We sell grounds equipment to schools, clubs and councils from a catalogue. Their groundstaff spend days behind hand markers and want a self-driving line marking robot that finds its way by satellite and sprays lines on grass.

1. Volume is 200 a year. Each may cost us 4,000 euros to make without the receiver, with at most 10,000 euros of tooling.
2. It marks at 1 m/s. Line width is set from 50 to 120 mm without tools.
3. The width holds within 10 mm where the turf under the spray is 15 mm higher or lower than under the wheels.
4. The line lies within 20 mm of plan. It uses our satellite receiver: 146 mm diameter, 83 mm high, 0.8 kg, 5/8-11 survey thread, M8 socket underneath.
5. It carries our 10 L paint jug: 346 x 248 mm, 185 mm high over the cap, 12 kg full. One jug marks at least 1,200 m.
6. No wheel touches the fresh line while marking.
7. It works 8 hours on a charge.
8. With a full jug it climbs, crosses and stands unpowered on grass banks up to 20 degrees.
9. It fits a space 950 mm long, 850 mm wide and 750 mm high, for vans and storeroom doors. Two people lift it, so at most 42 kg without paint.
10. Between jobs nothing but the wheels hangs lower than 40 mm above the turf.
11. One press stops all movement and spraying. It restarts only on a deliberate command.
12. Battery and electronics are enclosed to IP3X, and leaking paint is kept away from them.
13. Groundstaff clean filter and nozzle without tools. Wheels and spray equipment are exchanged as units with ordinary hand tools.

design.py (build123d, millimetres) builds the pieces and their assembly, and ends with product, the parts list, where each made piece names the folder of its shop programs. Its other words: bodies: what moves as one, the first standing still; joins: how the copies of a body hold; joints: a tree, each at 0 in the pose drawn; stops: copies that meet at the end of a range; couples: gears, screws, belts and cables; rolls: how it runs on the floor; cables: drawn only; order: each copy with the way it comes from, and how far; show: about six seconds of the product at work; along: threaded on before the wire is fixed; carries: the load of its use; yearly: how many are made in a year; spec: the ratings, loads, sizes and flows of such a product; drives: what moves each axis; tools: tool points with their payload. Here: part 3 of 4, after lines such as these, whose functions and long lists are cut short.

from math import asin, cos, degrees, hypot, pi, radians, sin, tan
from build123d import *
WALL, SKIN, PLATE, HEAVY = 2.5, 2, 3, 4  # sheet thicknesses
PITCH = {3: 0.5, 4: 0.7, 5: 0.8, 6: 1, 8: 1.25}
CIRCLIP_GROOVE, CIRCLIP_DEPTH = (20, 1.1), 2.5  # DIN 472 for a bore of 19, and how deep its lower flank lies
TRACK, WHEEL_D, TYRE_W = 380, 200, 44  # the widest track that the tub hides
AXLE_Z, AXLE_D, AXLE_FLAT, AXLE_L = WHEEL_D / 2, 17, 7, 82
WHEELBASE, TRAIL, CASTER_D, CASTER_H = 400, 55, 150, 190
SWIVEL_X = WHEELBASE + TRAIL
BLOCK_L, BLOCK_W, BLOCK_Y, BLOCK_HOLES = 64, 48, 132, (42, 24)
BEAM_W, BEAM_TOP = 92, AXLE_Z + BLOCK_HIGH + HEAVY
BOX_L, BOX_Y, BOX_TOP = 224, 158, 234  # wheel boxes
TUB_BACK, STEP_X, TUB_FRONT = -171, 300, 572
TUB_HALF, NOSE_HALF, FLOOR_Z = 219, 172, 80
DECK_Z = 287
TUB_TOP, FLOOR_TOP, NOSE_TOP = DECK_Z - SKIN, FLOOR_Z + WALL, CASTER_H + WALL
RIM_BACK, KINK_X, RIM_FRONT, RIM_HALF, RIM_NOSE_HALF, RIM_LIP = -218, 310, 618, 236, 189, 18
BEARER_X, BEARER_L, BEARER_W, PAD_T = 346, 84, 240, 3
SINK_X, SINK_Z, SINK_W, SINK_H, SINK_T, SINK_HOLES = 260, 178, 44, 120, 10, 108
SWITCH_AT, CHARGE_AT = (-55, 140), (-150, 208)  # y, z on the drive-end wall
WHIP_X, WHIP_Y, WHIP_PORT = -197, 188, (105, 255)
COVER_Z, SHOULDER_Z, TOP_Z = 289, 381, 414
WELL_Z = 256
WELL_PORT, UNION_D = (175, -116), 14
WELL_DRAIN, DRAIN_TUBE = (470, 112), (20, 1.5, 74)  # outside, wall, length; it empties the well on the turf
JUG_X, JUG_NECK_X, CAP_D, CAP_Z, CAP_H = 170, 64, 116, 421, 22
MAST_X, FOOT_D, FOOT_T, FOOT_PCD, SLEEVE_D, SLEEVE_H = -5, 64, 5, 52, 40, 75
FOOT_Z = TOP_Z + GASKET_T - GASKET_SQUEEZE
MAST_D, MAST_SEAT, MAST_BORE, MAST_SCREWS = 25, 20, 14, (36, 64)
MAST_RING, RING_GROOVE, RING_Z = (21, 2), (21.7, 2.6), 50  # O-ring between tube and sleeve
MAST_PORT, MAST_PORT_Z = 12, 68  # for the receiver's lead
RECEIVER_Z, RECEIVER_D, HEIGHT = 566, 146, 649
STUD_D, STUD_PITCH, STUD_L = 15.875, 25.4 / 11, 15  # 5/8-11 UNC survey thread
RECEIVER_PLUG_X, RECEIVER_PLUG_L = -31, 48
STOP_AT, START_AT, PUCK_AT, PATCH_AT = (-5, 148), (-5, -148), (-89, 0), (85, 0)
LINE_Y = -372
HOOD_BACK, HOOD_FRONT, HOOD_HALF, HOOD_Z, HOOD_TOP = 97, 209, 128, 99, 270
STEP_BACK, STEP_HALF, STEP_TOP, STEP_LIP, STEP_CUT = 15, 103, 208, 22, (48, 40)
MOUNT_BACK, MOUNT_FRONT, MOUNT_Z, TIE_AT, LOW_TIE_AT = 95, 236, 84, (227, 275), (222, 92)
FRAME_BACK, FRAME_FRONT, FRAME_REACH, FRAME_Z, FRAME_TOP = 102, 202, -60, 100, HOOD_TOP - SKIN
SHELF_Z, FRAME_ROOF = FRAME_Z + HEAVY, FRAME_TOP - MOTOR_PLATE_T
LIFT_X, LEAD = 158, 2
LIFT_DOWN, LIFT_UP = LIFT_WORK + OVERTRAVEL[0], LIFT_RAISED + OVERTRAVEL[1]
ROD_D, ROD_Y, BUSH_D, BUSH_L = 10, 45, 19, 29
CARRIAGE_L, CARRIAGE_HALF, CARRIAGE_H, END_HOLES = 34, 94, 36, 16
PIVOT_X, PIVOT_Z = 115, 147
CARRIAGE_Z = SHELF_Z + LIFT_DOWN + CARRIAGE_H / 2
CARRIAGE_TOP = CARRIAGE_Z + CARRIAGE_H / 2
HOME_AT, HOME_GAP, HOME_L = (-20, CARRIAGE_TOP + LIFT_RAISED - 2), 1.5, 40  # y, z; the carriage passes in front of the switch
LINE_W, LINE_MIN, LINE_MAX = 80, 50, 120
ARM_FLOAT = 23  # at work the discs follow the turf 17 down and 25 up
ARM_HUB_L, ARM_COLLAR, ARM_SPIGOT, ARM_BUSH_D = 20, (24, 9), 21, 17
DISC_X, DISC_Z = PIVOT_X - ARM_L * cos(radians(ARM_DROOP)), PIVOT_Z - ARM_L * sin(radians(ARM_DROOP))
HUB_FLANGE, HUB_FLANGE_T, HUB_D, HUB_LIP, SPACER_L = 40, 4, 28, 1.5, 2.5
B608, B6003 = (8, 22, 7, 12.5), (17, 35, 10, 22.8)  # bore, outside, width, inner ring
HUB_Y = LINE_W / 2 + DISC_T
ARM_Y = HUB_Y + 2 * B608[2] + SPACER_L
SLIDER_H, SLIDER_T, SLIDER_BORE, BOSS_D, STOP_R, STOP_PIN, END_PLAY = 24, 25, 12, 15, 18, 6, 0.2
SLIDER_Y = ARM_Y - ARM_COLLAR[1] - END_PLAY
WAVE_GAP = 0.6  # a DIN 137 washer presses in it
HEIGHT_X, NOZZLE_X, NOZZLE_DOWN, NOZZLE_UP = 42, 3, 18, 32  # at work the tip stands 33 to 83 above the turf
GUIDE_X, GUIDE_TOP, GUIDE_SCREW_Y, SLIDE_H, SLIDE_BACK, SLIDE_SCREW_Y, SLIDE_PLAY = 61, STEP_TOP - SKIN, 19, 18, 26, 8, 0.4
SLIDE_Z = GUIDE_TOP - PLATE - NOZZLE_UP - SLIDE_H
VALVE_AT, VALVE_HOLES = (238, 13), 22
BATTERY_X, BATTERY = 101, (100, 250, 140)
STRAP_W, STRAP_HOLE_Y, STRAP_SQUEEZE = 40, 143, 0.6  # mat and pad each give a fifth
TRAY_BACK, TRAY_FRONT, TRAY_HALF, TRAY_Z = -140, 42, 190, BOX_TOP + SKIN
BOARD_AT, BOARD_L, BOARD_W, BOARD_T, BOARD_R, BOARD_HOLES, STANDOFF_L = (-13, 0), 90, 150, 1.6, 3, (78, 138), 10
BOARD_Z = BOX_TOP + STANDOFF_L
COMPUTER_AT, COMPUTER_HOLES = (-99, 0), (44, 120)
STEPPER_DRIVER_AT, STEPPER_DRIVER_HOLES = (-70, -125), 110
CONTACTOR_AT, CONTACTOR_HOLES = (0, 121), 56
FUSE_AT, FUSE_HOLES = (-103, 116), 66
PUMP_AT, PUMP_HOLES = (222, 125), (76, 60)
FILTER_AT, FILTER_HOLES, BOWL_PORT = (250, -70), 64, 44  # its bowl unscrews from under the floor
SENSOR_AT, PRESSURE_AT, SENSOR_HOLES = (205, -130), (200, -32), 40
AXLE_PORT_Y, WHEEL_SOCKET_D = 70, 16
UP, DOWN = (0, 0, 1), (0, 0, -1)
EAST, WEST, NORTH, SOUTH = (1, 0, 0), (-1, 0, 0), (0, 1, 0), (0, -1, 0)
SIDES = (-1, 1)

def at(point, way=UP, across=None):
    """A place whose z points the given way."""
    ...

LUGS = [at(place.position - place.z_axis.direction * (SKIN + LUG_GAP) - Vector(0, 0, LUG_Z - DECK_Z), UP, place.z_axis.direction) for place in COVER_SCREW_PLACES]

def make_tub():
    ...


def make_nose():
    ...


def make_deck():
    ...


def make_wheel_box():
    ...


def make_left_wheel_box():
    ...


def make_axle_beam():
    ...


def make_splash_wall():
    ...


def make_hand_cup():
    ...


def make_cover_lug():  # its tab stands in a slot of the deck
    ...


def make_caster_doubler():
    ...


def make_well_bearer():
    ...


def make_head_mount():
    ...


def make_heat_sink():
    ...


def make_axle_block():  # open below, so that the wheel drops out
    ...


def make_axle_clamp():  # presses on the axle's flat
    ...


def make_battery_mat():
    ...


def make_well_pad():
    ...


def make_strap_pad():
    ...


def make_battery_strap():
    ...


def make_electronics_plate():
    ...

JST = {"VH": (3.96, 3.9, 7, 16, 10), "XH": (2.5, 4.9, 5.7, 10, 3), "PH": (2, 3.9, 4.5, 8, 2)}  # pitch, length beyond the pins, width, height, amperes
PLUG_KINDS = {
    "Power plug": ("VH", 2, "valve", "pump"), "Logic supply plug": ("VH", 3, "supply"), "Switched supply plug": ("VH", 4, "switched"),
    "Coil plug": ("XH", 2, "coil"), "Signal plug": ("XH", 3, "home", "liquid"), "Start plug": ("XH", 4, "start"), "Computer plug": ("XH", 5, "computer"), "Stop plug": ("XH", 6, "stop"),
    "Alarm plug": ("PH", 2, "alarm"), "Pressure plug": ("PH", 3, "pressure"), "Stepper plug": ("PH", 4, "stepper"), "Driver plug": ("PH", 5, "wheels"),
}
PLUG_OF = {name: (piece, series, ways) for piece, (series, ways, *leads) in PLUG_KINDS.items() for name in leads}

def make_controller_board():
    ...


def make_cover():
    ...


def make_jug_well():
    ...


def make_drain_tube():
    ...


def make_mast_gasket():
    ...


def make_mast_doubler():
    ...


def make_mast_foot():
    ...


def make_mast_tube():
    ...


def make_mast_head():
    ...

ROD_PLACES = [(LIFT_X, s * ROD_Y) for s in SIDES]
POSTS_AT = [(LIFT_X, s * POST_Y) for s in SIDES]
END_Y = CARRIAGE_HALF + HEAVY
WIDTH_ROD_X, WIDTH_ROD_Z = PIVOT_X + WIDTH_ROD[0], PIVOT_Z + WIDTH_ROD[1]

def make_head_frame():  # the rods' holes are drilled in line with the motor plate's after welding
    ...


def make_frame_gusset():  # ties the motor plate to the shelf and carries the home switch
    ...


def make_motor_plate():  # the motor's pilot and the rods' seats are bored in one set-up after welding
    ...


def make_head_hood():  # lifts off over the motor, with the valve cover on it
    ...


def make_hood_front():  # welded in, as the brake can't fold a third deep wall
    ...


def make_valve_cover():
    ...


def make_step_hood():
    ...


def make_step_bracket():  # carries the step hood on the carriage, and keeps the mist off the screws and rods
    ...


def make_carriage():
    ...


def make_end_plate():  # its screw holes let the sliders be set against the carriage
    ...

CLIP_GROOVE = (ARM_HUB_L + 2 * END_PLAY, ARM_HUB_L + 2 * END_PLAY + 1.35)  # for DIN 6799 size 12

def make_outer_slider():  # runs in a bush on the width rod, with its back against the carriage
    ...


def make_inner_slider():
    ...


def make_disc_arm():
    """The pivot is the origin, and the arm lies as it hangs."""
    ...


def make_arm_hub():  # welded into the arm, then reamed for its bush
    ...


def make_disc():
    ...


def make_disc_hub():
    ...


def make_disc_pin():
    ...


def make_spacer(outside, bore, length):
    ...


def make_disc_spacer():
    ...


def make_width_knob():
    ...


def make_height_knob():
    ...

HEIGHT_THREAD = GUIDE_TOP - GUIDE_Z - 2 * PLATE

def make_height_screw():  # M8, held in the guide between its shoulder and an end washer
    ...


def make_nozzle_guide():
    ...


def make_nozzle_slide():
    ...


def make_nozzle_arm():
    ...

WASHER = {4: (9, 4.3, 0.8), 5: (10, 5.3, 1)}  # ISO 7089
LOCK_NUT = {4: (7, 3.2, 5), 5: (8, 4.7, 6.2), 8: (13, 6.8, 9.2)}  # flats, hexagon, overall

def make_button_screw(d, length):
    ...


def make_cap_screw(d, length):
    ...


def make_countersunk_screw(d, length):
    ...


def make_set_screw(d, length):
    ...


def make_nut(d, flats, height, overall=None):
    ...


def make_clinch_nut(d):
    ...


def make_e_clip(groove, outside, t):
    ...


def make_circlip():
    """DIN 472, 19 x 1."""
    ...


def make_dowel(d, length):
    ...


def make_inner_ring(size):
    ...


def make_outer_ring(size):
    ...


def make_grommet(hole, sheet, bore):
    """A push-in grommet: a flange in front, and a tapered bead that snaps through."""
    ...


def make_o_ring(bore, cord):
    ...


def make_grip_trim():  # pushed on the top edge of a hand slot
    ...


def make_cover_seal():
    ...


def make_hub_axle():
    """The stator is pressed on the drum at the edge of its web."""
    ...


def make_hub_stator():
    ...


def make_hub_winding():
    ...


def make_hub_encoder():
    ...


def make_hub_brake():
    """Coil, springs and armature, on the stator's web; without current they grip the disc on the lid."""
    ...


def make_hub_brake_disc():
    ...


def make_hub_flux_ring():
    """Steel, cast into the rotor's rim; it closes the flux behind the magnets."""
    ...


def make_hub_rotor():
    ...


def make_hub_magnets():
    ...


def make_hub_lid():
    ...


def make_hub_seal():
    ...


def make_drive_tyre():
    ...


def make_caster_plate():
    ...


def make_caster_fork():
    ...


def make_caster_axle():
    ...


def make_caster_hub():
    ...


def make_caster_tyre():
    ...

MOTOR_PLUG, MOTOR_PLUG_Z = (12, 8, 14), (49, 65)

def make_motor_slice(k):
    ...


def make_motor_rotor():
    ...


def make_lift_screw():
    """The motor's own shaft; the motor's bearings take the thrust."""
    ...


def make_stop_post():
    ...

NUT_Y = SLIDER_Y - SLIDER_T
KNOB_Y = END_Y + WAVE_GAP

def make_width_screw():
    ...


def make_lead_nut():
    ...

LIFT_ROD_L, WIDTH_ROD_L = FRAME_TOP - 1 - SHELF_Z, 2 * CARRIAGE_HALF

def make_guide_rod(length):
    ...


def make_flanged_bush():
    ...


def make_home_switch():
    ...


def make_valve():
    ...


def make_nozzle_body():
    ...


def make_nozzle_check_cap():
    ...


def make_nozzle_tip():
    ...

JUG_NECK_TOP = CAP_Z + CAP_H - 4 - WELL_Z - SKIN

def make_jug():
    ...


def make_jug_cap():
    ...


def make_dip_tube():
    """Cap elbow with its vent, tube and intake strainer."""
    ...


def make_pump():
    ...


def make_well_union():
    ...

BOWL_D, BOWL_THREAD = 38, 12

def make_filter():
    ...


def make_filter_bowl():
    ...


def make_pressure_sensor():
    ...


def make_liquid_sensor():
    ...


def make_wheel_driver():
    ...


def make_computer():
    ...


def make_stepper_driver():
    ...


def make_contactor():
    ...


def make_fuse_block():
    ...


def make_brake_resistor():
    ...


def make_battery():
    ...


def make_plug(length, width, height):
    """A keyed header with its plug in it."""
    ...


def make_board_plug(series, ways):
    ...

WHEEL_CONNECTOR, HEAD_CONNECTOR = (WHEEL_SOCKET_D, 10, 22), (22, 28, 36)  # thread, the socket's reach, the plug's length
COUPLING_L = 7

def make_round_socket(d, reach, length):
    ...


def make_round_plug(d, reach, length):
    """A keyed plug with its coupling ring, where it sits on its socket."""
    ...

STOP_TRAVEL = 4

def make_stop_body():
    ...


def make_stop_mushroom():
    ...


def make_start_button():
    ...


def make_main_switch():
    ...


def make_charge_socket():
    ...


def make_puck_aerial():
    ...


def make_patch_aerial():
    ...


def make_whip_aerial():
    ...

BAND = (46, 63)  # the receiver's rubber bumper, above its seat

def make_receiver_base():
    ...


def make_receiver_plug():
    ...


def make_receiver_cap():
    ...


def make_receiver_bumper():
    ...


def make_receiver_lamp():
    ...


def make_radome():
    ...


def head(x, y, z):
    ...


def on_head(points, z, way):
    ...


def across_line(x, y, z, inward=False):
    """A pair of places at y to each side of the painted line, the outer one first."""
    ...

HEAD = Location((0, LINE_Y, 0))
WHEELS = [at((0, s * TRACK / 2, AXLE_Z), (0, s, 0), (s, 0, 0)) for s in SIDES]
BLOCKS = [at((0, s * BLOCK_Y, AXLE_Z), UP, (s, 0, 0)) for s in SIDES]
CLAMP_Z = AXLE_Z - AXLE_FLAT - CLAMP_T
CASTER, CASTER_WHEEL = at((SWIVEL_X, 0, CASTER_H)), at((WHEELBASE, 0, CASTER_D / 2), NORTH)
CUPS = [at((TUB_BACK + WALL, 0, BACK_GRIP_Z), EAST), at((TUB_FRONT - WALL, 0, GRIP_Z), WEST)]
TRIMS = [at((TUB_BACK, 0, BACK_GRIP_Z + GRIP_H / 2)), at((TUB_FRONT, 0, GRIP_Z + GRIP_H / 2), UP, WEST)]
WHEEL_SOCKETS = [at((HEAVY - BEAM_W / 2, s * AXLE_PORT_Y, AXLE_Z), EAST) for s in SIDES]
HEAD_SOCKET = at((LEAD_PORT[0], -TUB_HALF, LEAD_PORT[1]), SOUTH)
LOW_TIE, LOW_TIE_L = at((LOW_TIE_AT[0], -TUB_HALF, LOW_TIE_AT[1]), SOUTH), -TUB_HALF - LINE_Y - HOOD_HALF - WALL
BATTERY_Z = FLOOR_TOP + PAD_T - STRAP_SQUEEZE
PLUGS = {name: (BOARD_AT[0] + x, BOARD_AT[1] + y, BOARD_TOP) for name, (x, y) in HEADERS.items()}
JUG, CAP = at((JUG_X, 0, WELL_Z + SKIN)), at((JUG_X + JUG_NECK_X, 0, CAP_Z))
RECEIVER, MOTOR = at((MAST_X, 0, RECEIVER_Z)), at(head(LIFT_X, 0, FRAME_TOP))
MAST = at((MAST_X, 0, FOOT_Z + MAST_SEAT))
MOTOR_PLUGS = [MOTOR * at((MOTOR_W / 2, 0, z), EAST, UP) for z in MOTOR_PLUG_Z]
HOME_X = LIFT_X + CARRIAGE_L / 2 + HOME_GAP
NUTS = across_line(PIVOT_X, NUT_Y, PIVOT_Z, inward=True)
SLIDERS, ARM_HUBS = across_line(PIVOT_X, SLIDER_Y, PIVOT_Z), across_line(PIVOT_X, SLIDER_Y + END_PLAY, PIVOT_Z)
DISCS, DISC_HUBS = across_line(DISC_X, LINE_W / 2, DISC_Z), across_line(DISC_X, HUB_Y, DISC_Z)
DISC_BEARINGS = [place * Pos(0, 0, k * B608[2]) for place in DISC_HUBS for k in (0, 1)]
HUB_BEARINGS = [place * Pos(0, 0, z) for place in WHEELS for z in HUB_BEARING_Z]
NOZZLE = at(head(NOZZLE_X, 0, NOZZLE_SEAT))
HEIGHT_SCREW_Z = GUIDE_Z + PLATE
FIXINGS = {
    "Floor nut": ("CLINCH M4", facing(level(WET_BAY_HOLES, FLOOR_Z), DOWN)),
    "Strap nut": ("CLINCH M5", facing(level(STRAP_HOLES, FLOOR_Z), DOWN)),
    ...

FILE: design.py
def make_fixing(name):
    """The standard part of that name."""
    kind, *_, size = name.split()
    numbers = [float(word) for word in name.replace("M", " ").replace("x", " ").split()[1:] if word[0].isdigit()]
    d = int(numbers[0])
    makers = {
        "CLINCH": lambda: make_clinch_nut(d), "STANDOFF": lambda: make_spacer(4.2, d, numbers[1]), "ISO8734": lambda: make_dowel(d, numbers[1]),
        "ISO4762": lambda: make_cap_screw(d, numbers[1]), "ISO7380": lambda: make_button_screw(d, numbers[1]), "ISO4026": lambda: make_set_screw(d, numbers[1]),
        "ISO10511": lambda: make_nut(d, *LOCK_NUT[d]), "ISO4035": lambda: make_nut(d, {8: 13, 12: 18}[d], d / 2), "ISO7089": lambda: make_spacer(*WASHER[d]),
        "ISO10642": lambda: make_countersunk_screw(d, numbers[1]), "panel": lambda: make_nut(d, d + 5, 4), "rubber": lambda: make_grommet(*numbers),
    }
    return makers[kind]()


def copies(part, places):
    return [place * part for place in places]


def fixings(name):
    standard, places = FIXINGS[name]
    return copies(make_fixing(standard), places)


def board_plugs(piece):
    series, ways, *leads = PLUG_KINDS[piece]
    return copies(make_board_plug(series, ways), [at(PLUGS[name]) for name in leads])


if __name__ == "__main__":
    assembly = Compound(children=[
        Location() * make_tub(),  # Tub-1
        Location() * make_nose(),  # Nose-1
        Location() * make_deck(),  # Deck-1
        Rot(0, 0, 180) * make_wheel_box(),  # Wheel box-1
        Location() * make_left_wheel_box(),  # Left wheel box-1
        Location() * make_axle_beam(),  # Axle beam-1
        Location() * make_splash_wall(),  # Splash wall-1
        *copies(make_hand_cup(), CUPS),  # Hand cup
        *copies(make_grip_trim(), TRIMS),  # Grip trim
        *copies(make_cover_lug(), LUGS),  # Cover lug
        Location((SWIVEL_X, 0, NOSE_TOP)) * make_caster_doubler(),  # Caster doubler-1
        Location((BEARER_X, 0, NOSE_TOP)) * make_well_bearer(),  # Well bearer-1
        Location((BEARER_X, 0, WELL_Z - PAD_T)) * make_well_pad(),  # Well pad-1
        Location() * make_head_mount(),  # Head mount-1
        at((TIE_AT[0], -RIM_HALF, TIE_AT[1]), SOUTH) * make_spacer(10, 5.3, -RIM_HALF - LINE_Y - HOOD_HALF - WALL),  # Tie spacer-1
        LOW_TIE * make_spacer(10, 5.3, LOW_TIE_L),  # Low tie spacer-1
        Location((0, 0, DECK_Z)) * make_cover_seal(),  # Cover seal-1
        at((SINK_X, -TUB_HALF, SINK_Z), SOUTH) * make_heat_sink(),  # Heat sink-1
        at((SINK_X, WALL - TUB_HALF, SINK_Z), NORTH, WEST) * make_brake_resistor(),  # Brake resistor-1
        *copies(make_axle_block(), BLOCKS),  # Axle block
        *copies(make_axle_clamp(), [at((0, s * BLOCK_Y, CLAMP_Z)) for s in SIDES]),  # Axle clamp
        *copies(make_hub_axle(), WHEELS),  # Hub axle
        *copies(make_hub_stator(), WHEELS),  # Hub stator
        *copies(make_hub_winding(), WHEELS),  # Hub winding
        *copies(make_hub_encoder(), [place * Pos(0, 0, 2) for place in WHEELS]),  # Hub encoder
        *copies(make_hub_brake(), [place * Pos(0, 0, -13) for place in WHEELS]),  # Hub brake
        *copies(make_hub_brake_disc(), [place * Pos(0, 0, -16.5) for place in WHEELS]),  # Hub brake disc
        *copies(make_hub_rotor(), WHEELS),  # Hub rotor
        *copies(make_hub_flux_ring(), WHEELS),  # Hub flux ring
        *copies(make_hub_magnets(), WHEELS),  # Hub magnets
        *copies(make_hub_lid(), WHEELS),  # Hub lid
        *copies(make_hub_seal(), WHEELS),  # Hub seal
        *copies(make_inner_ring(B6003), HUB_BEARINGS),  # Hub inner ring
        *copies(make_outer_ring(B6003), HUB_BEARINGS),  # Hub outer ring
        *copies(make_drive_tyre(), WHEELS),  # Drive tyre
        *copies(make_round_socket(*WHEEL_CONNECTOR), WHEEL_SOCKETS),  # Wheel socket
        *copies(make_round_plug(*WHEEL_CONNECTOR), WHEEL_SOCKETS),  # Wheel plug
        HEAD_SOCKET * make_round_socket(*HEAD_CONNECTOR),  # Head socket-1
        HEAD_SOCKET * make_round_plug(*HEAD_CONNECTOR),  # Head plug-1
        CASTER * make_caster_plate(),  # Caster plate-1
        CASTER * make_caster_fork(),  # Caster fork-1
        CASTER_WHEEL * make_caster_axle(),  # Caster axle-1
        CASTER_WHEEL * make_caster_hub(),  # Caster hub-1
        CASTER_WHEEL * make_caster_tyre(),  # Caster tyre-1
        Location((BATTERY_X, 0, FLOOR_TOP)) * make_battery_mat(),  # Battery mat-1
        Location((BATTERY_X, 0, BATTERY_Z)) * make_battery(),  # Battery-1
        Location((BATTERY_X, 0, BATTERY_Z + BATTERY[2] - STRAP_SQUEEZE)) * make_strap_pad(),  # Strap pad-1
        Location((BATTERY_X, 0, FLOOR_TOP)) * make_battery_strap(),  # Battery strap-1
        Location((0, 0, BEAM_TOP)) * make_wheel_driver(),  # Wheel driver-1
        Location((0, 0, BOX_TOP)) * make_electronics_plate(),  # Electronics plate-1
        Location((*BOARD_AT, BOARD_Z)) * make_controller_board(),  # Controller board-1
        *board_plugs("Power plug"),  # Power plug
        *board_plugs("Logic supply plug"),  # Logic supply plug
        *board_plugs("Switched supply plug"),  # Switched supply plug
        *board_plugs("Coil plug"),  # Coil plug
        *board_plugs("Signal plug"),  # Signal plug
        *board_plugs("Start plug"),  # Start plug
        *board_plugs("Computer plug"),  # Computer plug
        *board_plugs("Stop plug"),  # Stop plug
        *board_plugs("Alarm plug"),  # Alarm plug
        *board_plugs("Pressure plug"),  # Pressure plug
        *board_plugs("Stepper plug"),  # Stepper plug
        *board_plugs("Driver plug"),  # Driver plug
        Location((*COMPUTER_AT, TRAY_Z)) * make_computer(),  # Computer-1
        Location((*STEPPER_DRIVER_AT, TRAY_Z)) * make_stepper_driver(),  # Stepper driver-1
        Location((*CONTACTOR_AT, TRAY_Z)) * make_contactor(),  # Contactor-1
        Location((*FUSE_AT, TRAY_Z)) * make_fuse_block(),  # Fuse block-1
        at((TUB_BACK, *SWITCH_AT), WEST) * make_main_switch(),  # Main switch-1
        at((TUB_BACK, *CHARGE_AT), WEST) * make_charge_socket(),  # Charge socket-1
        *copies(make_whip_aerial(), [at((WHIP_X, s * WHIP_Y, DECK_Z)) for s in SIDES]),  # Whip aerial
        Location((*PUMP_AT, FLOOR_TOP)) * make_pump(),  # Pump-1
        Location((*FILTER_AT, FLOOR_TOP)) * make_filter(),  # Filter-1
        Location((*FILTER_AT, FLOOR_TOP)) * make_filter_bowl(),  # Filter bowl-1
        Location((*PRESSURE_AT, FLOOR_TOP)) * make_pressure_sensor(),  # Pressure sensor-1
        Location((*SENSOR_AT, FLOOR_TOP)) * make_liquid_sensor(),  # Liquid sensor-1
        Location() * make_cover(),  # Cover-1
        Location() * make_jug_well(),  # Jug well-1
        Location((*WELL_DRAIN, WELL_Z + SKIN - DRAIN_TUBE[2])) * make_drain_tube(),  # Drain tube-1
        Location((*WELL_PORT, WELL_Z + SKIN)) * make_well_union(),  # Well union-1
        Location((MAST_X, 0, TOP_Z - SKIN - HEAVY)) * make_mast_doubler(),  # Mast doubler-1
        Location((MAST_X, 0, TOP_Z)) * make_mast_gasket(),  # Mast gasket-1
        Location((MAST_X, 0, FOOT_Z)) * make_mast_foot(),  # Mast foot-1
        MAST * make_mast_tube(),  # Mast tube-1
        MAST * Pos(0, 0, RING_Z) * make_o_ring(*MAST_RING),  # Mast ring-1
        MAST * at((0.5 - MAST_D / 2, 0, MAST_PORT_Z), EAST) * make_spacer(MAST_PORT - 0.1, 3, 5),  # Mast grommet-1
        RECEIVER * make_mast_head(),  # Mast head-1
        RECEIVER * make_receiver_base(),  # Receiver base-1
        RECEIVER * make_receiver_bumper(),  # Receiver bumper-1
        RECEIVER * make_radome(),  # Radome-1
        Location((MAST_X, 0, HEIGHT)) * make_receiver_cap(),  # Receiver cap-1
        RECEIVER * at((0, -RECEIVER_D / 2, sum(BAND) / 2), SOUTH) * make_receiver_lamp(),  # Receiver lamp-1
        RECEIVER * Pos(RECEIVER_PLUG_X, 0) * make_receiver_plug(),  # Receiver plug-1
        Location((*STOP_AT, TOP_Z)) * make_stop_body(),  # Stop switch-1
        Location((*STOP_AT, TOP_Z)) * make_stop_mushroom(),  # Stop mushroom-1
        Location((*START_AT, TOP_Z)) * make_start_button(),  # Start button-1
        Location((*PUCK_AT, TOP_Z)) * make_puck_aerial(),  # Mobile aerial-1
        Location((*PATCH_AT, TOP_Z)) * make_patch_aerial(),  # Tablet aerial-1
        JUG * make_jug(),  # Jug-1
        CAP * make_jug_cap(),  # Jug cap-1
        CAP * Pos(0, 0, CAP_H) * make_dip_tube(),  # Dip tube-1
        HEAD * make_head_frame(),  # Head frame-1
        HEAD * make_motor_plate(),  # Motor plate-1
        HEAD * make_frame_gusset(),  # Frame gusset-1
        HEAD * make_head_hood(),  # Head hood-1
        HEAD * make_hood_front(),  # Hood front-1
        HEAD * make_valve_cover(),  # Valve cover-1
        HEAD * make_step_hood(),  # Step hood-1
        HEAD * make_step_bracket(),  # Step bracket-1
        MOTOR * make_motor_slice(0),  # Lift motor flange-1
        MOTOR * make_motor_slice(1),  # Lift stator-1
        MOTOR * make_motor_slice(2),  # Lift motor cap-1
        MOTOR * make_motor_slice(3),  # Lift encoder-1
        MOTOR * make_motor_rotor(),  # Lift rotor-1
        MOTOR * make_lift_screw(),  # Lift screw-1

        *copies(make_plug(*MOTOR_PLUG), MOTOR_PLUGS),  # Motor plug
        at(head(HOME_X, *HOME_AT), EAST) * make_home_switch(),  # Home switch-1
        *copies(make_stop_post(), on_head(POSTS_AT, FRAME_ROOF, UP)),  # Stop post
        *copies(make_circlip(), on_head(ROD_PLACES, CARRIAGE_TOP - CIRCLIP_DEPTH, UP)),  # Circlip
        *copies(make_guide_rod(LIFT_ROD_L), on_head(ROD_PLACES, SHELF_Z, UP)),  # Guide rod
        at(head(WIDTH_ROD_X, CARRIAGE_HALF, WIDTH_ROD_Z), SOUTH) * make_guide_rod(WIDTH_ROD_L),  # Width rod-1
        at(head(LIFT_X, 0, CARRIAGE_Z)) * make_carriage(),  # Carriage-1
        *copies(make_spacer(BUSH_D, ROD_D + 0.05, BUSH_L), on_head(ROD_PLACES, CARRIAGE_TOP - CIRCLIP_DEPTH - BUSH_L, UP)),  # Linear bush
        at(head(LIFT_X, 0, CARRIAGE_TOP)) * make_lead_nut(),  # Lift nut-1
        *copies(make_end_plate(), [at(head(PIVOT_X, y, PIVOT_Z), SOUTH) for y in (-CARRIAGE_HALF, END_Y)]),  # End plate
        *copies(make_flanged_bush(), across_line(PIVOT_X, CARRIAGE_HALF, PIVOT_Z)),  # Flanged bush
        at(head(PIVOT_X, 0, PIVOT_Z), SOUTH) * make_width_screw(),  # Width screw-1
        at(head(PIVOT_X, -KNOB_Y + 0.55, PIVOT_Z), SOUTH) * make_spacer(12, 6.4, 0.5),  # Width washer-1
        at(head(PIVOT_X, -KNOB_Y, PIVOT_Z), SOUTH) * make_width_knob(),  # Width knob-1
        *copies(make_lead_nut(), NUTS),  # Width nut
        SLIDERS[0] * make_outer_slider(),  # Outer slider-1
        SLIDERS[1] * make_inner_slider(),  # Inner slider-1
        *copies(make_spacer(SLIDER_BORE, ROD_D + 0.04, SLIDER_T), across_line(WIDTH_ROD_X, NUT_Y, WIDTH_ROD_Z)),  # Slider bush
        *copies(make_arm_hub(), ARM_HUBS),  # Arm hub
        *copies(make_spacer(ARM_BUSH_D, BOSS_D, ARM_HUB_L), ARM_HUBS),  # Arm bush
        *copies(make_disc_arm(), [at(head(PIVOT_X, y, PIVOT_Z), SOUTH) for y in (-ARM_Y, ARM_Y + HEAVY)]),  # Disc arm
        *copies(make_e_clip(12, 23, 1.3), across_line(PIVOT_X, SLIDER_Y + CLIP_GROOVE[0] + 0.025, PIVOT_Z)),  # Arm clip
        *copies(make_disc(), DISCS),  # Disc
        *copies(make_disc_hub(), DISC_HUBS),  # Disc hub
        *copies(make_inner_ring(B608), DISC_BEARINGS),  # Disc inner ring
        *copies(make_outer_ring(B608), DISC_BEARINGS),  # Disc outer ring
        *copies(make_disc_pin(), DISC_HUBS),  # Disc pin
        *copies(make_disc_spacer(), across_line(DISC_X, ARM_Y - SPACER_L, DISC_Z)),  # Disc spacer
        at(head(*VALVE_AT, SHELF_Z)) * make_valve(),  # Valve-1
        HEAD * make_nozzle_guide(),  # Nozzle guide-1
        at(head(HEIGHT_X, 0, HEIGHT_SCREW_Z)) * make_height_screw(),  # Height screw-1
        at(head(HEIGHT_X, 0, STEP_TOP + 0.05)) * make_spacer(16, 8.4, 0.5),  # Height washer-1
        at(head(HEIGHT_X, 0, STEP_TOP + WAVE_GAP)) * make_height_knob(),  # Height knob-1
        at(head(HEIGHT_X, 0, SLIDE_Z)) * make_nozzle_slide(),  # Nozzle slide-1
        HEAD * make_nozzle_arm(),  # Nozzle arm-1
        NOZZLE * make_nozzle_body(),  # Nozzle body-1
        NOZZLE * at((-22, 0, -14), WEST) * make_nozzle_check_cap(),  # Check cap-1
        NOZZLE * make_nozzle_tip(),  # Nozzle tip-1
        *fixings("Floor nut"),  # Floor nut
        *fixings("Strap nut"),  # Strap nut
        *fixings("Box nut"),  # Box nut
        *fixings("Beam nut"),  # Beam nut
        *fixings("Mount nut"),  # Mount nut
        *fixings("Lug nut"),  # Lug nut
        *fixings("Plate nut"),  # Plate nut
        *fixings("Mast nut"),  # Mast nut
        *fixings("Hood nut"),  # Hood nut
        *fixings("Front nut"),  # Front nut
        *fixings("Standoff"),  # Standoff
        *fixings("Clamp screw"),  # Clamp screw
        *fixings("Block screw"),  # Block screw
        *fixings("Caster screw"),  # Caster screw
        *fixings("Caster nut"),  # Caster nut
        *fixings("Sink screw"),  # Sink screw
        *fixings("Driver screw"),  # Driver screw
        *fixings("Pump screw"),  # Pump screw
        *fixings("Filter screw"),  # Filter screw
        *fixings("Strap screw"),  # Strap screw
        *fixings("Unit screw"),  # Unit screw
        *fixings("Board screw"),  # Board screw
        *fixings("Plate screw"),  # Plate screw
        *fixings("Cover screw"),  # Cover screw
        *fixings("Mast screw"),  # Mast screw
        *fixings("Mast set screw"),  # Mast set screw
        *fixings("Tie screw"),  # Tie screw
        *fixings("Low tie screw"),  # Low tie screw
        *fixings("Tie washer"),  # Tie washer
        *fixings("Tie nut"),  # Tie nut
        *fixings("Head screw"),  # Head screw
        *fixings("Rod screw"),  # Rod screw
        *fixings("Post screw"),  # Post screw
        *fixings("Hood screw"),  # Hood screw
        *fixings("Motor screw"),  # Motor screw
        *fixings("Valve screw"),  # Valve screw
        *fixings("Panel screw"),  # Panel screw
        *fixings("Step screw"),  # Step screw
        *fixings("Guide screw"),  # Guide screw
        *fixings("Guide nut"),  # Guide nut
        *fixings("Journal washer"),  # Journal washer
        *fixings("Journal screw"),  # Journal screw
        *fixings("Slide screw"),  # Slide screw
        *fixings("Lift nut screw"),  # Lift nut screw
        *fixings("Width nut screw"),  # Width nut screw
        *fixings("End screw"),  # End screw
        *fixings("Disc screw"),  # Disc screw
        *fixings("Pin washer"),  # Pin washer
        *fixings("Pin screw"),  # Pin screw
        *fixings("Stop pin"),  # Stop pin
        *fixings("Width set screw"),  # Width set screw
        *fixings("Height set screw"),  # Height set screw
        *fixings("Aerial nut"),  # Aerial nut
        *fixings("Nozzle nut"),  # Nozzle nut
        *fixings("Whip nut"),  # Whip nut
        *fixings("Home nut"),  # Home nut
        *fixings("Panel nut"),  # Panel nut
        *fixings("Socket nut"),  # Socket nut
        *fixings("Union nut"),  # Union nut
        *fixings("Wall hose grommet"),  # Wall hose grommet
        *fixings("Whip grommet"),  # Whip grommet
        *fixings("Plate grommet"),  # Plate grommet
        *fixings("Drain grommet"),  # Drain grommet
        *fixings("Bracket grommet"),  # Bracket grommet
        *fixings("Hood grommet"),  # Hood grommet
    ])


# ================================================================ Product

YELLOW, BLACK = "#d8e60c paint", "#1b1b1e paint"
SHEET, BAR, STAINLESS, FREE_STAINLESS = "aluminium 5052-H32", "aluminium 6061-T6", "stainless steel 304", "stainless steel 303"
MADE = {
    (SHEET, BLACK): ["Tub", "Nose", "Deck", "Wheel box", "Left wheel box", "Axle beam", "Splash wall", "Hand cup", "Cover lug", "Caster doubler", "Well bearer", "Head mount"],
    (SHEET, YELLOW): ["Cover", "Jug well", "Mast doubler", "Head hood", "Hood front", "Valve cover", "Step hood"],
    (SHEET, "aluminium"): ["Electronics plate", "Battery strap", "Head frame", "Motor plate", "Frame gusset", "Step bracket"],
    (BAR, YELLOW): ["Drain tube"],
    (BAR, "aluminium"): ["Heat sink", "Axle block", "Carriage", "Outer slider", "Inner slider"],
    (BAR, "black anodised"): ["Mast foot", "Mast tube", "Mast head", "Width knob", "Height knob"],
    ("structural steel S355", "zinc steel"): ["Axle clamp"],
    (STAINLESS, "stainless steel"): ["End plate", "Disc arm", "Arm hub", "Disc", "Nozzle guide", "Nozzle arm"],
    (FREE_STAINLESS, "stainless steel"): ["Disc hub", "Disc pin", "Disc spacer", "Height screw"],
    ("brass C360", "brass"): ["Nozzle slide"],
    ("rubber EPDM", "black rubber"): ["Battery mat", "Strap pad", "Well pad", "Mast gasket"],
    ("FR4", "green"): ["Controller board"],
}


def thread(male, d, pitch, start, end):
    return {"male": male, "d": d, "pitch": pitch, "from": list(start), "to": list(end)}


def bought(name, finish, material, grams, *threads, **more):
    return {"bought": name, "finish": finish, "material": material, "grams": grams, **({"threads": list(threads)} if threads else {}), **more}


def stud(d, pitch, length):
    return thread(True, d, pitch, (0, 0, 0), (0, 0, -length))


HUB_MOTOR = "brushless hub motor 8 inch 24 V 200 W, 10 N m, with N35SH magnets, encoder, spring-applied brake of 10 N m and tyre"
CASTER_UNIT = "swivel castor 150 mm, double ball race, 150 kg"
STEPPER = "closed-loop lead screw stepper motor NEMA 23, 24 V 2.8 A, 1.2 N m, shaft Tr8x2 with flange nut, bearings for 1500 N of thrust, with encoder and plugs"
RECEIVER_UNIT = "RTK GNSS receiver with tilt sensor, 12 V 3 W"
STOP_UNIT = "emergency stop switch 22 mm, two normally closed contacts, 24 V 5 A, twist to release"
JUG_UNIT = "paint jug 10 L with cap, vented elbow, dip tube and strainer"
NOZZLE_UNIT = "flat fan nozzle 80 degrees, 0.4 L/min at 3 bar, with strainer and anti-drip diaphragm, 6 bar, 6 mm push-fit"
WIDTH_SET = "right- and left-hand lead screw Tr8x2 of stainless bar cold-drawn to 500 MPa yield, with two flange nuts, machined ends"
FILTER_UNIT = "cup filter 80 mesh with O-ring and screw bowl, 8 mm push-fit"
WHEEL_COUPLER, HEAD_COUPLER = "keyed circular connector M16, 3 x 20 A and 12 signal poles, IP67", "keyed circular connector M22, 19 poles, 5 A, IP67"

PIECES = {name: {"folder": name.lower().replace(" ", "_"), "material": material, "finish": finish} for (material, finish), names in MADE.items() for name in names}
PIECES["Height screw"]["threads"] = [thread(True, 8, 1.25, (0, 0, 0), (0, 0, HEIGHT_THREAD))]
PIECES["Nozzle slide"]["threads"] = [thread(False, 8, 1.25, (0, 0, SLIDE_H), (0, 0, 0))]
PIECES |= {name: {"bought": standard, "finish": "stainless steel"} for name, (standard, places) in FIXINGS.items()}
PIECES |= {name: bought(standard, "black rubber", "rubber EPDM", 2) for name, (standard, places) in FIXINGS.items() if "grommet" in name}
PIECES |= {
    **{name: bought(FIXINGS[name][0], "black plastic", "PA6", 2, thread(False, d, 1, (0, 0, 0), (0, 0, 4))) for name, d in (("Panel nut", 22), ("Socket nut", WHEEL_SOCKET_D), ("Union nut", UNION_D))},
    "Tie spacer": bought("spacer 10 x 5.3 x 5.5", "aluminium", BAR, 1),
    "Low tie spacer": bought("spacer 10 x 5.3 x 22.5", "aluminium", BAR, 3),
    "Mast grommet": bought("split cable bush 12 x 3 x 5", "black rubber", "rubber EPDM", 1),
    "Mast ring": {"bought": "ORING 21x2"},
    "Grip trim": bought("rounded edge trim 17 x 10 for 2.5 sheet", "black rubber", "rubber EPDM", 20),
    "Cover seal": bought("self-adhesive EPDM foam strip 6 x 3", "black rubber", "foam", 6),
    "Hub axle": bought(HUB_MOTOR, "steel", "steel C45", 330),
    "Hub stator": bought(HUB_MOTOR, "steel", "electrical steel M400-50A", 720),
    "Hub winding": bought(HUB_MOTOR, "copper", "copper", 450),
    "Hub encoder": bought(HUB_MOTOR, "green plastic", "FR4", 15),
    "Hub brake": bought(HUB_MOTOR, "steel", "steel C45", 300),
    "Hub brake disc": bought(HUB_MOTOR, "steel", "steel C45", 70),
    "Hub rotor": bought(HUB_MOTOR, BLACK, "aluminium A380", 325),
    "Hub flux ring": bought(HUB_MOTOR, "steel", "mild steel S235", 325),
    "Hub magnets": bought(HUB_MOTOR, "nickel", "steel C45", 210),
    "Hub lid": bought(HUB_MOTOR, BLACK, "aluminium A380", 190),
    "Hub seal": bought(HUB_MOTOR, "black rubber", "rubber NBR", 5),
    "Hub inner ring": bought(HUB_MOTOR, "steel", "bearing steel 100Cr6", 13),
    "Hub outer ring": bought(HUB_MOTOR, "steel", "bearing steel 100Cr6", 26),
    "Drive tyre": bought(HUB_MOTOR, "black rubber", "rubber NR", 650),
    "Caster plate": bought(CASTER_UNIT, "zinc steel", "mild steel S235", 450),
    "Caster fork": bought(CASTER_UNIT, "zinc steel", "mild steel S235", 480),
    "Caster axle": bought(CASTER_UNIT, "zinc steel", "mild steel S235", 90),
    "Caster hub": bought(CASTER_UNIT, "brass", "aluminium A380", 300),
    "Caster tyre": bought(CASTER_UNIT, "black rubber", "rubber NR", 380),
    "Battery": bought("lithium battery pack 24 V 40 Ah, 56 cells 21700 of 5 Ah, with protection board (BMS) and thermistor", "#2456a8 plastic", "ABS V0", 6300),
    "Wheel driver": bought("two-channel hub servo driver 24 V, 2 x 15 A, 30 A peak, CAN, with enable input and two brake outputs with holding-current reduction", "black anodised", BAR, 430),
    "Computer": bought("fanless navigation computer with 4G and UHF radio, 24 V 10 W", "aluminium", BAR, 380),
    "Stepper driver": bought("closed-loop stepper driver 24 V 4 A, inputs 3.3 to 24 V, alarm output", "black plastic", "ABS V0", 270),
    "Contactor": bought("DC contactor 24 V coil, 50 A", "black plastic", "PBT-GF30 V0", 160),
    "Fuse block": bought("fuse block with four separate blade fuses (30, 5, 5 and 3 A) and negative bus bar, 32 V", "black plastic", "PBT-GF30 V0", 110),
    "Brake resistor": bought("aluminium-housed braking resistor 5 ohm 100 W", "aluminium", BAR, 110),
    # Each header on the board is one piece with the plug that sits in it
    **{piece: bought(f"keyed connector JST {series} {ways}-way, {JST[series][4]} A", "white plastic", "PA6 V0", ways if series == "VH" else 1) for piece, series, ways in PLUG_OF.values()},
    **{f"{name} socket": bought(unit, "nickel", "zinc", grams, stud(d, 1, 14), thread(True, d - 2, 1, (0, 0, reach), (0, 0, reach - COUPLING_L)))
       for name, unit, (d, reach, length), grams in (("Wheel", WHEEL_COUPLER, WHEEL_CONNECTOR, 15), ("Head", HEAD_COUPLER, HEAD_CONNECTOR, 45))},
    **{f"{name} plug": bought(unit, "black plastic", "PA6-GF30 V0", grams, thread(False, d - 2, 1, (0, 0, reach - COUPLING_L), (0, 0, reach)))
       for name, unit, (d, reach, length), grams in (("Wheel", WHEEL_COUPLER, WHEEL_CONNECTOR, 10), ("Head", HEAD_COUPLER, HEAD_CONNECTOR, 25))},
    "Main switch": bought("rotary main switch 24 V 50 A", "black plastic", "PA6-GF30 V0", 70, stud(22, 1, 14)),
    "Charge socket": bought("charge socket with flap, 29.4 V 5 A", "black plastic", "PA6-GF30 V0", 50, stud(22, 1, 14)),
    "Start button": bought("push button 22 mm, 24 V 2 A", "stainless steel", STAINLESS, 30, stud(22, 1, 14)),
    "Stop switch": bought(STOP_UNIT, "chrome", "zinc", 35, stud(22, 1, 14)),
    "Stop mushroom": bought(STOP_UNIT, "#b81d1d plastic", "PA6", 8),
    "Whip aerial": bought("whip aerial with bulkhead stud", "black plastic", STAINLESS, 30, stud(8, 1, 12)),
    "Mobile aerial": bought("4G puck aerial with stud", "black plastic", "ASA", 110, stud(12, 1.75, 14)),
    "Tablet aerial": bought("flat Wi-Fi aerial with stud", "#303033 plastic", "ASA", 80, stud(12, 1.75, 14)),
    "Receiver base": bought(RECEIVER_UNIT, "#c9cbcb paint", "aluminium A380", 680, thread(False, STUD_D, STUD_PITCH, (0, 0, 0), (0, 0, 17)),
                            thread(False, 8, 1, (RECEIVER_PLUG_X, 0, 0), (RECEIVER_PLUG_X, 0, 8))),
    "Receiver bumper": bought(RECEIVER_UNIT, "#1f66bd plastic", "TPU", 40),
    "Radome": bought(RECEIVER_UNIT, "white plastic", "ASA", 80),
    "Receiver cap": bought(RECEIVER_UNIT, "black plastic", "ASA", 1),
    "Receiver lamp": bought(RECEIVER_UNIT, "white plastic", "PC", 0.1),
    "Receiver plug": bought("keyed circular plug M8, 6 poles, IP67", "black plastic", "PA6", 8, thread(True, 8, 1, (0, 0, 0), (0, 0, 7))),
    "Jug": bought(JUG_UNIT, "white plastic", "HDPE", 480, thread(True, 100, 6, (JUG_NECK_X, 0, JUG_NECK_TOP), (JUG_NECK_X, 0, JUG_NECK_TOP - 18))),
    "Jug cap": bought(JUG_UNIT, "#3c50b4 plastic", "HDPE", 60, thread(False, 100, 6, (0, 0, 0), (0, 0, CAP_H - 4))),
    "Dip tube": bought(JUG_UNIT, "white plastic", "PP", 30),
    "Pump": bought("diaphragm pump 24 V 20 W, 1.2 L/min, with bypass valve set to 3.5 bar, 8 mm push-fit, on rubber feet", "black plastic", "PP", 650),
    "Filter": bought(FILTER_UNIT, "#d9dde0 plastic", "PP", 70, thread(False, BOWL_D, 2, (0, 0, 0), (0, 0, BOWL_THREAD))),
    "Filter bowl": bought(FILTER_UNIT, "black plastic", "PP", 20, thread(True, BOWL_D, 2, (0, 0, 0), (0, 0, BOWL_THREAD))),
    "Pressure sensor": bought("in-line pressure sensor 5 V, 0 to 6 bar, 8 mm push-fit", "black plastic", "PP", 45),
    "Well union": bought("bulkhead union M14 with face seal, 8 mm push-fit", "#d9dde0 plastic", "acetal (POM)", 8, stud(UNION_D, 1, 14)),
    "Liquid sensor": bought("in-line liquid sensor 24 V, 8 mm push-fit", "black plastic", "PP", 30),
    "Valve": bought("solenoid valve 24 V 6 W, normally closed, 8 bar, push-fit 8 mm in and 6 mm out", "black plastic", "PA6-GF30", 190,
                    *[thread(False, 4, 0.7, (0, s * VALVE_HOLES / 2, 0), (0, s * VALVE_HOLES / 2, 10)) for s in SIDES]),
    "Nozzle body": bought(NOZZLE_UNIT, "black plastic", "PP", 20, thread(True, 12, 1.75, (0, 0, 0), (0, 0, 12)),
                          thread(True, 18, 1.5, (0, 0, -30), (0, 0, -38)), thread(True, 18, 1.5, (-22, 0, -14), (-32, 0, -14))),
    "Check cap": bought(NOZZLE_UNIT, "#8cc4e0 plastic", "PP", 6, thread(False, 18, 1.5, (0, 0, 0), (0, 0, 10))),
    "Nozzle tip": bought(NOZZLE_UNIT, "#8cc4e0 plastic", "acetal (POM)", 6, thread(False, 18, 1.5, (0, 0, -30), (0, 0, -38))),
    "Lift motor flange": bought(STEPPER, "aluminium", "aluminium A380", 70),
    "Lift stator": bought(STEPPER, BLACK, "electrical steel M400-50A", 400),
    "Lift motor cap": bought(STEPPER, "aluminium", "aluminium A380", 70),
    "Lift encoder": bought(STEPPER, "black plastic", "ABS", 50),
    "Lift rotor": bought(STEPPER, "steel", "steel C45", 210),
    "Motor plug": bought(STEPPER, "white plastic", "PA6 V0", 2),
    "Lift screw": bought(STEPPER, "stainless steel", STAINLESS, 52),
    "Lift nut": bought(STEPPER, "brass", "brass C360", 12),
    "Width screw": bought(WIDTH_SET, "stainless steel", STAINLESS, 70),
    "Width nut": bought(WIDTH_SET, "brass", "brass C360", 12),
    "Disc inner ring": {"bought": "BEARING 608"},  # sealed and stainless, as they run in the spray; listed by size only
    "Disc outer ring": {"bought": "BEARING 608"},
    "Home switch": bought("inductive proximity switch M8, 24 V NPN, 2 mm on all metals", "stainless steel", STAINLESS, 12, thread(True, 8, 1, (0, 0, 0), (0, 0, HOME_L))),
    **{name: bought(f"hardened and ground stainless shaft 10 h6 x {length}, both ends tapped M5", "stainless steel", "stainless steel 420", round(0.58 * length),
                    thread(False, 5, 0.8, (0, 0, 0), (0, 0, 14)), thread(False, 5, 0.8, (0, 0, length), (0, 0, length - 14)))
       for name, length in (("Guide rod", LIFT_ROD_L), ("Width rod", WIDTH_ROD_L))},
    "Stop post": bought("hexagon spacer M4 x 45, tapped", "stainless steel", FREE_STAINLESS, 13, thread(False, 4, 0.7, (0, 0, 0), (0, 0, -12))),
    "Stop pin": bought("hardened stainless dowel pin ISO 8734 6 m6 x 28", "stainless steel", "stainless steel 420", 6),
    "Circlip": bought("internal circlip DIN 472 19 x 1", "stainless steel", "stainless spring steel 301", 1, flexible=True),
    "Linear bush": bought("polymer linear bush 10 x 19 x 29", "#d8c878 plastic", "acetal (POM)", 8),
    "Slider bush": bought("polymer sleeve bush 10 x 12 x 25", "#d8c878 plastic", "acetal (POM)", 1),
    "Arm bush": bought("polymer sleeve bush 15 x 17 x 20", "#d8c878 plastic", "acetal (POM)", 1.5),
    "Flanged bush": bought("polymer flanged bush 6 x 8 x 4", "#55575a plastic", "acetal (POM)", 1),
    "Width washer": {"bought": "DIN137 M6", "finish": "stainless steel"},
    "Height washer": {"bought": "DIN137 M8", "finish": "stainless steel"},
    "Arm clip": {"bought": "DIN6799 12", "finish": "stainless steel"},
}


def named(name, *numbers):
    """Copies by number; without numbers, all copies of a fixing."""
    return [f"{name}-{k}" for k in numbers or range(1, len(FIXINGS[name][1]) + 1)]


def each(k, *names):
    return [f"{name}-{k}" for name in names]


def wheel_parts(k):
    return each(k, "Hub rotor", "Hub flux ring", "Hub magnets", "Hub lid", "Hub brake disc", "Hub seal", "Drive tyre") + named("Hub outer ring", 2 * k - 1, 2 * k)


def axle_parts(k):
    return each(k, "Hub axle", "Hub stator", "Hub winding", "Hub encoder", "Hub brake") + named("Hub inner ring", 2 * k - 1, 2 * k)


def slider(side):
    return f"{side.title()} slider-1"


RIGHT_LEFT, OUTER_INNER = ((1, -1, "right"), (2, 1, "left")), ((1, -1, "outer"), (2, 1, "inner"))
BODIES = {
    "chassis": ["Tub-1"],
    **{f"{side} wheel": wheel_parts(k) for k, s, side in RIGHT_LEFT},
    "caster fork": ["Caster fork-1", "Caster axle-1"],
    "caster wheel": ["Caster hub-1", "Caster tyre-1"],
    "lift screw": each(1, "Lift rotor", "Lift screw"),
    "carriage": each(1, "Carriage", "Lift nut", "Width rod", "Width washer") + [c for k in (1, 2) for c in each(k, "Linear bush", "Circlip", "End plate", "Flanged bush")]
                + named("Lift nut screw") + named("End screw") + named("Rod screw", 3, 4) + each(1, "Step bracket", "Bracket grommet", "Step hood", "Nozzle guide", "Height washer")
                + named("Hood nut") + named("Step screw") + named("Guide screw") + named("Guide nut"),
    "width screw": each(1, "Width screw", "Width knob", "Width set screw"),
    **{f"{side} slider": [slider(side)] + each(k, "Width nut", "Slider bush", "Stop pin", "Arm clip") + named("Width nut screw", 2 * k - 1, 2 * k) for k, s, side in OUTER_INNER},
    **{f"{side} arm": each(k, "Disc arm", "Arm hub", "Arm bush", "Disc pin", "Disc spacer", "Pin washer", "Pin screw") + named("Disc inner ring", 2 * k - 1, 2 * k) for k, s, side in OUTER_INNER},
    **{f"{side} disc": each(k, "Disc", "Disc hub") + named("Disc outer ring", 2 * k - 1, 2 * k) + named("Disc screw", 3 * k - 2, 3 * k - 1, 3 * k) for k, s, side in OUTER_INNER},
    "height screw": each(1, "Height screw", "Height knob", "Height set screw", "Journal washer", "Journal screw"),
    "nozzle": each(1, "Nozzle slide", "Nozzle arm", "Nozzle body", "Check cap", "Nozzle tip", "Nozzle nut") + named("Slide screw"),
    "stop button": ["Stop mushroom-1"],
}


def joined(how, base, others):
    return [[other, base, how] for other in others]


BOARD_PLUGS = [f"{piece}-{k}" for piece, (series, ways, *leads) in PLUG_KINDS.items() for k in range(1, len(leads) + 1)]

# Cut edges that a hand meets are broken 0.3 to 0.5: tumbled on the head's sheets, brushed on tub, nose, deck and cover; they are drawn square
# Welds are TIG seams; the corners of each folded piece and their reliefs are welded shut at the same time, but are drawn open
JOINS = [
    *joined("weld", "Tub-1", each(1, "Nose", "Deck", "Axle beam", "Splash wall", "Hand cup", "Head mount", "Wheel box", "Left wheel box")),
    *joined("weld", "Nose-1", ["Deck-1", "Hand cup-2", "Caster doubler-1", "Well bearer-1"]),
    *joined("weld", "Axle beam-1", each(1, "Wheel box", "Left wheel box")),
    *joined("weld", "Deck-1", named("Cover lug", *range(1, 7))),
    *joined("weld", "Cover-1", ["Jug well-1", "Mast doubler-1"]), ["Drain tube-1", "Jug well-1", "weld"], ["Hood front-1", "Head hood-1", "weld"],
    *joined("weld", "Head frame-1", ["Motor plate-1", "Frame gusset-1"]), ["Frame gusset-1", "Motor plate-1", "weld"], *[[*each(k, "Arm hub", "Disc arm"), "weld"] for k in (1, 2)],
    *joined("press", "Tub-1", named("Floor nut") + named("Strap nut")),
    *joined("press", "Wheel box-1", named("Box nut", 1, 2)), *joined("press", "Left wheel box-1", named("Box nut", 3, 4)),
    *joined("press", "Axle beam-1", named("Beam nut")), *joined("press", "Head mount-1", named("Mount nut")),
    *[[f"Lug nut-{k}", f"Cover lug-{k}", "press"] for k in range(1, 7)],
    *joined("press", "Electronics plate-1", named("Plate nut") + named("Standoff")),
    *joined("press", "Mast doubler-1", named("Mast nut")), *joined("press", "Step bracket-1", named("Hood nut")), *joined("press", "Hood front-1", named("Front nut")),
    *joined("snap", "Carriage-1", named("Circlip", 1, 2)), *[[*each(k, "Arm bush", "Arm hub"), "press"] for k in (1, 2)],
    *[[f"Flanged bush-{k}", f"End plate-{k}", "press"] for k in (1, 2)],
    *[[f"{name}-{k}", slider(side), how] for name, how in (("Stop pin", "press"), ("Slider bush", "press"), ("Arm clip", "snap")) for k, s, side in OUTER_INNER],
    *joined("snap", "Tub-1", named("Wall hose grommet", 1) + named("Whip grommet")), ["Wall hose grommet-2", "Head mount-1", "snap"], *joined("snap", "Electronics plate-1", named("Plate grommet")),
    ["Grip trim-1", "Tub-1", "glue"], ["Grip trim-2", "Nose-1", "glue"], ["Bracket grommet-1", "Step bracket-1", "snap"],
    ["Drain grommet-1", "Nose-1", "snap"], ["Hood grommet-1", "Motor plate-1", "snap"], ["Mast grommet-1", "Mast tube-1", "glue"],
    ["Battery mat-1", "Tub-1", "glue"], ["Strap pad-1", "Battery strap-1", "glue"], ["Well pad-1", "Well bearer-1", "glue"], ["Cover seal-1", "Deck-1", "glue"],
    *joined("solder", "Controller board-1", BOARD_PLUGS),
    ["Jug-1", "Jug well-1", "rests"],
]

WIDTH_RANGE = [(LINE_MIN - LINE_W) / 2, (LINE_MAX - LINE_W) / 2]


def joint(name, kind, on, moves, point, axis, **more):
    return {"name": name, "type": kind, "on": on, "moves": moves, "at": list(point), "axis": list(axis), **more}


JOINTS = [
    *[joint(f"{side} wheel", "hinge", "chassis", f"{side} wheel", (0, s * TRACK / 2, AXLE_Z), NORTH) for k, s, side in RIGHT_LEFT],
    joint("swivel", "hinge", "chassis", "caster fork", (SWIVEL_X, 0, CASTER_H - 14), UP),
    joint("caster wheel", "hinge", "caster fork", "caster wheel", (WHEELBASE, 0, CASTER_D / 2), NORTH),
    joint("lift", "slide", "chassis", "carriage", head(LIFT_X, 0, CARRIAGE_Z), UP, range=[-LIFT_DOWN, LIFT_UP]),
    joint("lift screw", "hinge", "chassis", "lift screw", head(LIFT_X, 0, FRAME_TOP), UP),
    joint("width knob", "hinge", "carriage", "width screw", head(PIVOT_X, 0, PIVOT_Z), SOUTH, range=[mm * 360 / LEAD for mm in WIDTH_RANGE], holds_by=["Width washer-1", "Width knob-1"]),
    *[joint(f"{side} slider", "slide", "carriage", f"{side} slider", head(PIVOT_X, s * NUT_Y, PIVOT_Z), (0, s, 0), range=WIDTH_RANGE) for k, s, side in OUTER_INNER],
    *[joint(f"{side} arm", "hinge", f"{side} slider", f"{side} arm", head(PIVOT_X, s * ARM_Y, PIVOT_Z), NORTH, range=[0, ARM_FLOAT]) for k, s, side in OUTER_INNER],
    *[joint(f"{side} disc", "hinge", f"{side} arm", f"{side} disc", head(DISC_X, s * HUB_Y, DISC_Z), NORTH) for k, s, side in OUTER_INNER],
    joint("height knob", "hinge", "carriage", "height screw", head(HEIGHT_X, 0, STEP_TOP), DOWN, range=[mm * 360 / PITCH[8] for mm in (-NOZZLE_DOWN, NOZZLE_UP)], holds_by=["Height washer-1", "Height knob-1"]),
    joint("nozzle", "slide", "carriage", "nozzle", head(HEIGHT_X, 0, SLIDE_Z), UP, range=[-NOZZLE_DOWN, NOZZLE_UP]),
    joint("stop", "slide", "chassis", "stop button", (*STOP_AT, TOP_Z), UP, range=[-STOP_TRAVEL, 0], holds_by=["Stop mushroom-1", "Stop switch-1"]),
]
STOPS = [
    {"joint": "lift", "at": -LIFT_DOWN, "between": ["Carriage-1", "Head frame-1"]},
    {"joint": "lift", "at": LIFT_UP, "between": ["Carriage-1", "Stop post-1"]},
    *[{"joint": f"{side} arm", "at": angle, "between": each(k, "Disc arm", "Stop pin")} for k, s, side in OUTER_INNER for angle in (0, ARM_FLOAT)],
    *[{"joint": f"{side} slider", "at": end, "between": pair} for k, s, side in OUTER_INNER
      for end, pair in zip(WIDTH_RANGE, ([f"Width nut-{k}", "Width screw-1"], [slider(side), f"Flanged bush-{k}"]))],
    *[{"joint": "nozzle", "at": end, "between": ["Nozzle slide-1", "Nozzle guide-1"]} for end in (-NOZZLE_DOWN, NOZZLE_UP)],
]
COUPLES = [
    {"follows": "lift screw", "drive": "lift", "ratio": -360 / LEAD, "between": ["Lift screw-1", "Lift nut-1"], "unit": True},
    *[{"follows": f"{side} slider", "drive": "width knob", "ratio": LEAD / 360, "between": [f"Width nut-{k}", "Width screw-1"], "unit": True} for k, s, side in OUTER_INNER],
    {"follows": "nozzle", "drive": "height knob", "ratio": PITCH[8] / 360, "between": ["Nozzle slide-1", "Height screw-1"]},
]


# ---- Order of assembly; each weldment is coated before anything is screwed to it

def put(what, way=None, travel=60):
    step = {"put": [what] if isinstance(what, str) else what}
    return step | {"from": list(way), "travel": travel} if way else step


def fit(name, *numbers, travel=30, back=False):
    """Steps that bring fixings in along their own axes, those that point the same way together."""
    ways = {}
    for copy in named(name, *numbers):
        way = FIXINGS[name][1][int(copy.rpartition("-")[2]) - 1].z_axis.direction * (-1 if back else 1)
        ways.setdefault(tuple(round(v) for v in way), []).append(copy)
    return [put(together, way, travel) for way, together in ways.items()]


def group(name, way, travel, *steps):
    return [{"group": name, "steps": list(steps)}, put(f"@{name}", way, travel)]


def disc_steps(k, s, side):
    out, inward = (0, s, 0), (0, -s, 0)
    bearings = [put(each(n, "Disc inner ring", "Disc outer ring"), inward, 30) for n in (2 * k, 2 * k - 1)]
    return group(
        f"{side} disc", out, 120,
        put(slider(side)), put(f"Slider bush-{k}", inward, 30), *fit("Stop pin", k), put(f"Width nut-{k}", inward, 30), *fit("Width nut screw", 2 * k - 1, 2 * k),
        *group(f"{side} arm", out, 40, put(f"Disc hub-{k}"), *bearings, put(f"Disc-{k}", inward, 20), *fit("Disc screw", 3 * k - 2, 3 * k - 1, 3 * k),
               put(f"Disc pin-{k}", inward, 30), put(f"Disc spacer-{k}", out, 20),
               *group(f"{side} lever", out, 20, put(f"Disc arm-{k}"), put(f"Arm hub-{k}", inward, 20), put(f"Arm bush-{k}", out, 25)), *fit("Pin washer", k), *fit("Pin screw", k)),
        put(f"Arm clip-{k}", (0, 0, s), 30))


ORDER = [
    put("Tub-1"), *fit("Floor nut"), *fit("Strap nut"),
    *[step for k, box in ((1, "Wheel box"), (2, "Left wheel box")) for step in group(box.lower(), UP, 220, put(f"{box}-1"), *fit("Box nut", 2 * k - 1, 2 * k))],
    *group("beam", UP, 220, put("Axle beam-1"), *fit("Beam nut")),
    put("Splash wall-1", UP, 220), put("Hand cup-1", UP, 130), put("Nose-1", EAST), put("Hand cup-2", UP, 100), put("Caster doubler-1", UP, 110), put("Well bearer-1", UP, 110),
    *group("mount", SOUTH, 40, put("Head mount-1"), *fit("Mount nut")), put("Deck-1", UP),
    *[step for k in range(1, 7) for step in group(f"lug {k}", UP, 40, put(f"Cover lug-{k}"), *fit("Lug nut", k))],
    put("Tie spacer-1", UP, 40), put("Tie nut-1", DOWN, 8), *fit("Tie washer"), *fit("Tie screw"), put("Low tie spacer-1", DOWN, 30), *fit("Low tie screw", travel=40), *fit("Tie nut", 2),
    put("Cover seal-1", UP, 40), put("Well pad-1", UP, 70), put("Battery mat-1", UP, 240), put(named("Grip trim", 1, 2), DOWN, 10), *fit("Wall hose grommet"), *fit("Whip grommet"), *fit("Drain grommet"),
    put("Head socket-1", SOUTH), *fit("Panel nut", 5), put(named("Wheel socket", 1, 2), EAST, 25), *fit("Socket nut"),
    put("Heat sink-1", SOUTH), put("Brake resistor-1", NORTH), *fit("Sink screw"),
    put(["Main switch-1", "Charge socket-1"], WEST, 100), {"put": ["Panel nut-3"], "path": [[60, 0, 0], [0, 0, 180]]}, {"put": ["Panel nut-4"], "path": [[35, 0, 0], [0, 0, 110]]},
    put(named("Whip aerial", 1, 2), UP), *fit("Whip nut"),
    put(named("Axle block", 1, 2), DOWN), *fit("Block screw"), *[put(axle_parts(k) + wheel_parts(k), DOWN, 140) for k in (1, 2)],
    put(named("Axle clamp", 1, 2), DOWN), *fit("Clamp screw"), put(named("Wheel plug", 1, 2), EAST, 15),
    put(each(1, "Caster plate", "Caster fork", "Caster axle", "Caster hub", "Caster tyre"), DOWN, 200),
    put(named("Caster nut", 1, 3), SOUTH, 40), put(named("Caster nut", 2, 4), NORTH, 40), *fit("Caster screw"),
    put("Wheel driver-1", UP, 200), *fit("Driver screw"), put(each(1, "Pump", "Filter", "Liquid sensor", "Pressure sensor"), UP, 240), *fit("Pump screw"), *fit("Filter screw"), put("Filter bowl-1", DOWN),
    put("Battery-1", UP, 240), *group("strap", UP, 240, put("Battery strap-1"), put("Strap pad-1", DOWN, 160)), *fit("Strap screw"),
    *group("electronics", UP, 110, put("Electronics plate-1"), *fit("Plate nut"), *fit("Standoff", back=True), *fit("Plate grommet"),
           *group("controller", UP, 30, put("Controller board-1"), put(BOARD_PLUGS, UP, 20)), *fit("Board screw"),
           put(each(1, "Computer", "Stepper driver", "Contactor", "Fuse block"), UP), *fit("Unit screw")),
    *fit("Plate screw"),
    # The head is built and tried on the bench; the rods' screws are tightened with the carriage down, the end plates' with a 0.2 feeler behind each slider
    *group("head", SOUTH, 60, put("Head frame-1"), put("Frame gusset-1", EAST, 70), put("Motor plate-1", UP, 20), put(named("Stop post", 1, 2), DOWN, 20), *fit("Post screw"), *fit("Hood grommet"), *group(
        "lift", SOUTH, 240,
        put("Carriage-1"), put(named("Linear bush", 1, 2), UP, 40), put(named("Circlip", 1, 2), UP, 10), put("Lift nut-1", UP, 30), *fit("Lift nut screw"),
        *group("discs", WEST, 60, put("Width screw-1"), *[step for side in OUTER_INNER for step in disc_steps(*side)], put("Width rod-1", SOUTH, 200)),
        *[step for k, s, side in OUTER_INNER for step in group(f"{side} end", (0, s, 0), 40, put(f"End plate-{k}"), put(f"Flanged bush-{k}", (0, -s, 0), 20))],
        {"group": "bracket", "steps": [put("Step bracket-1"), *fit("Hood nut"), *fit("Bracket grommet")]}, {"put": ["@bracket"], "path": [[-40, 0, 0], [0, 0, 90]]},
        *fit("End screw"), *fit("Rod screw", 3, 4), put("Width washer-1", SOUTH, 30), put("Width knob-1", SOUTH, 40), *fit("Width set screw")),
        put(named("Guide rod", 1, 2), UP, 170), *fit("Rod screw", 1, 2),
        put(each(1, "Lift motor flange", "Lift stator", "Lift motor cap", "Lift encoder", "Lift rotor", "Lift screw"), UP, 170), *fit("Motor screw", travel=90),
        put("Home nut-1", UP, 20), put("Home switch-1", EAST, 50), *fit("Home nut", 2), put("Valve-1", EAST), *fit("Valve screw"),
        *group("step", UP, 200, put("Step hood-1"), put("Nozzle guide-1", DOWN, 120), *fit("Guide screw"), *fit("Guide nut"),
               {"group": "nozzle", "steps": [put("Nozzle slide-1"), put("Nozzle arm-1", WEST, 30), *fit("Slide screw"), put(each(1, "Nozzle body", "Check cap", "Nozzle tip"), DOWN, 30), *fit("Nozzle nut")]},
               put("@nozzle", WEST, 70),
               put("Height screw-1", UP, 110), *fit("Journal washer"), *fit("Journal screw"), put("Height washer-1", UP, 30), put("Height knob-1", UP, 30), *fit("Height set screw")),
        *fit("Step screw")),
    *fit("Head screw"), put("Head plug-1", SOUTH, 15),
    *group("hood", UP, 330, put("Head hood-1"), *group("hood front", EAST, 20, put("Hood front-1"), *fit("Front nut")), put("Valve cover-1", EAST, 80), *fit("Panel screw")),
    *fit("Hood screw"), put(named("Motor plug", 1, 2), EAST, 20),
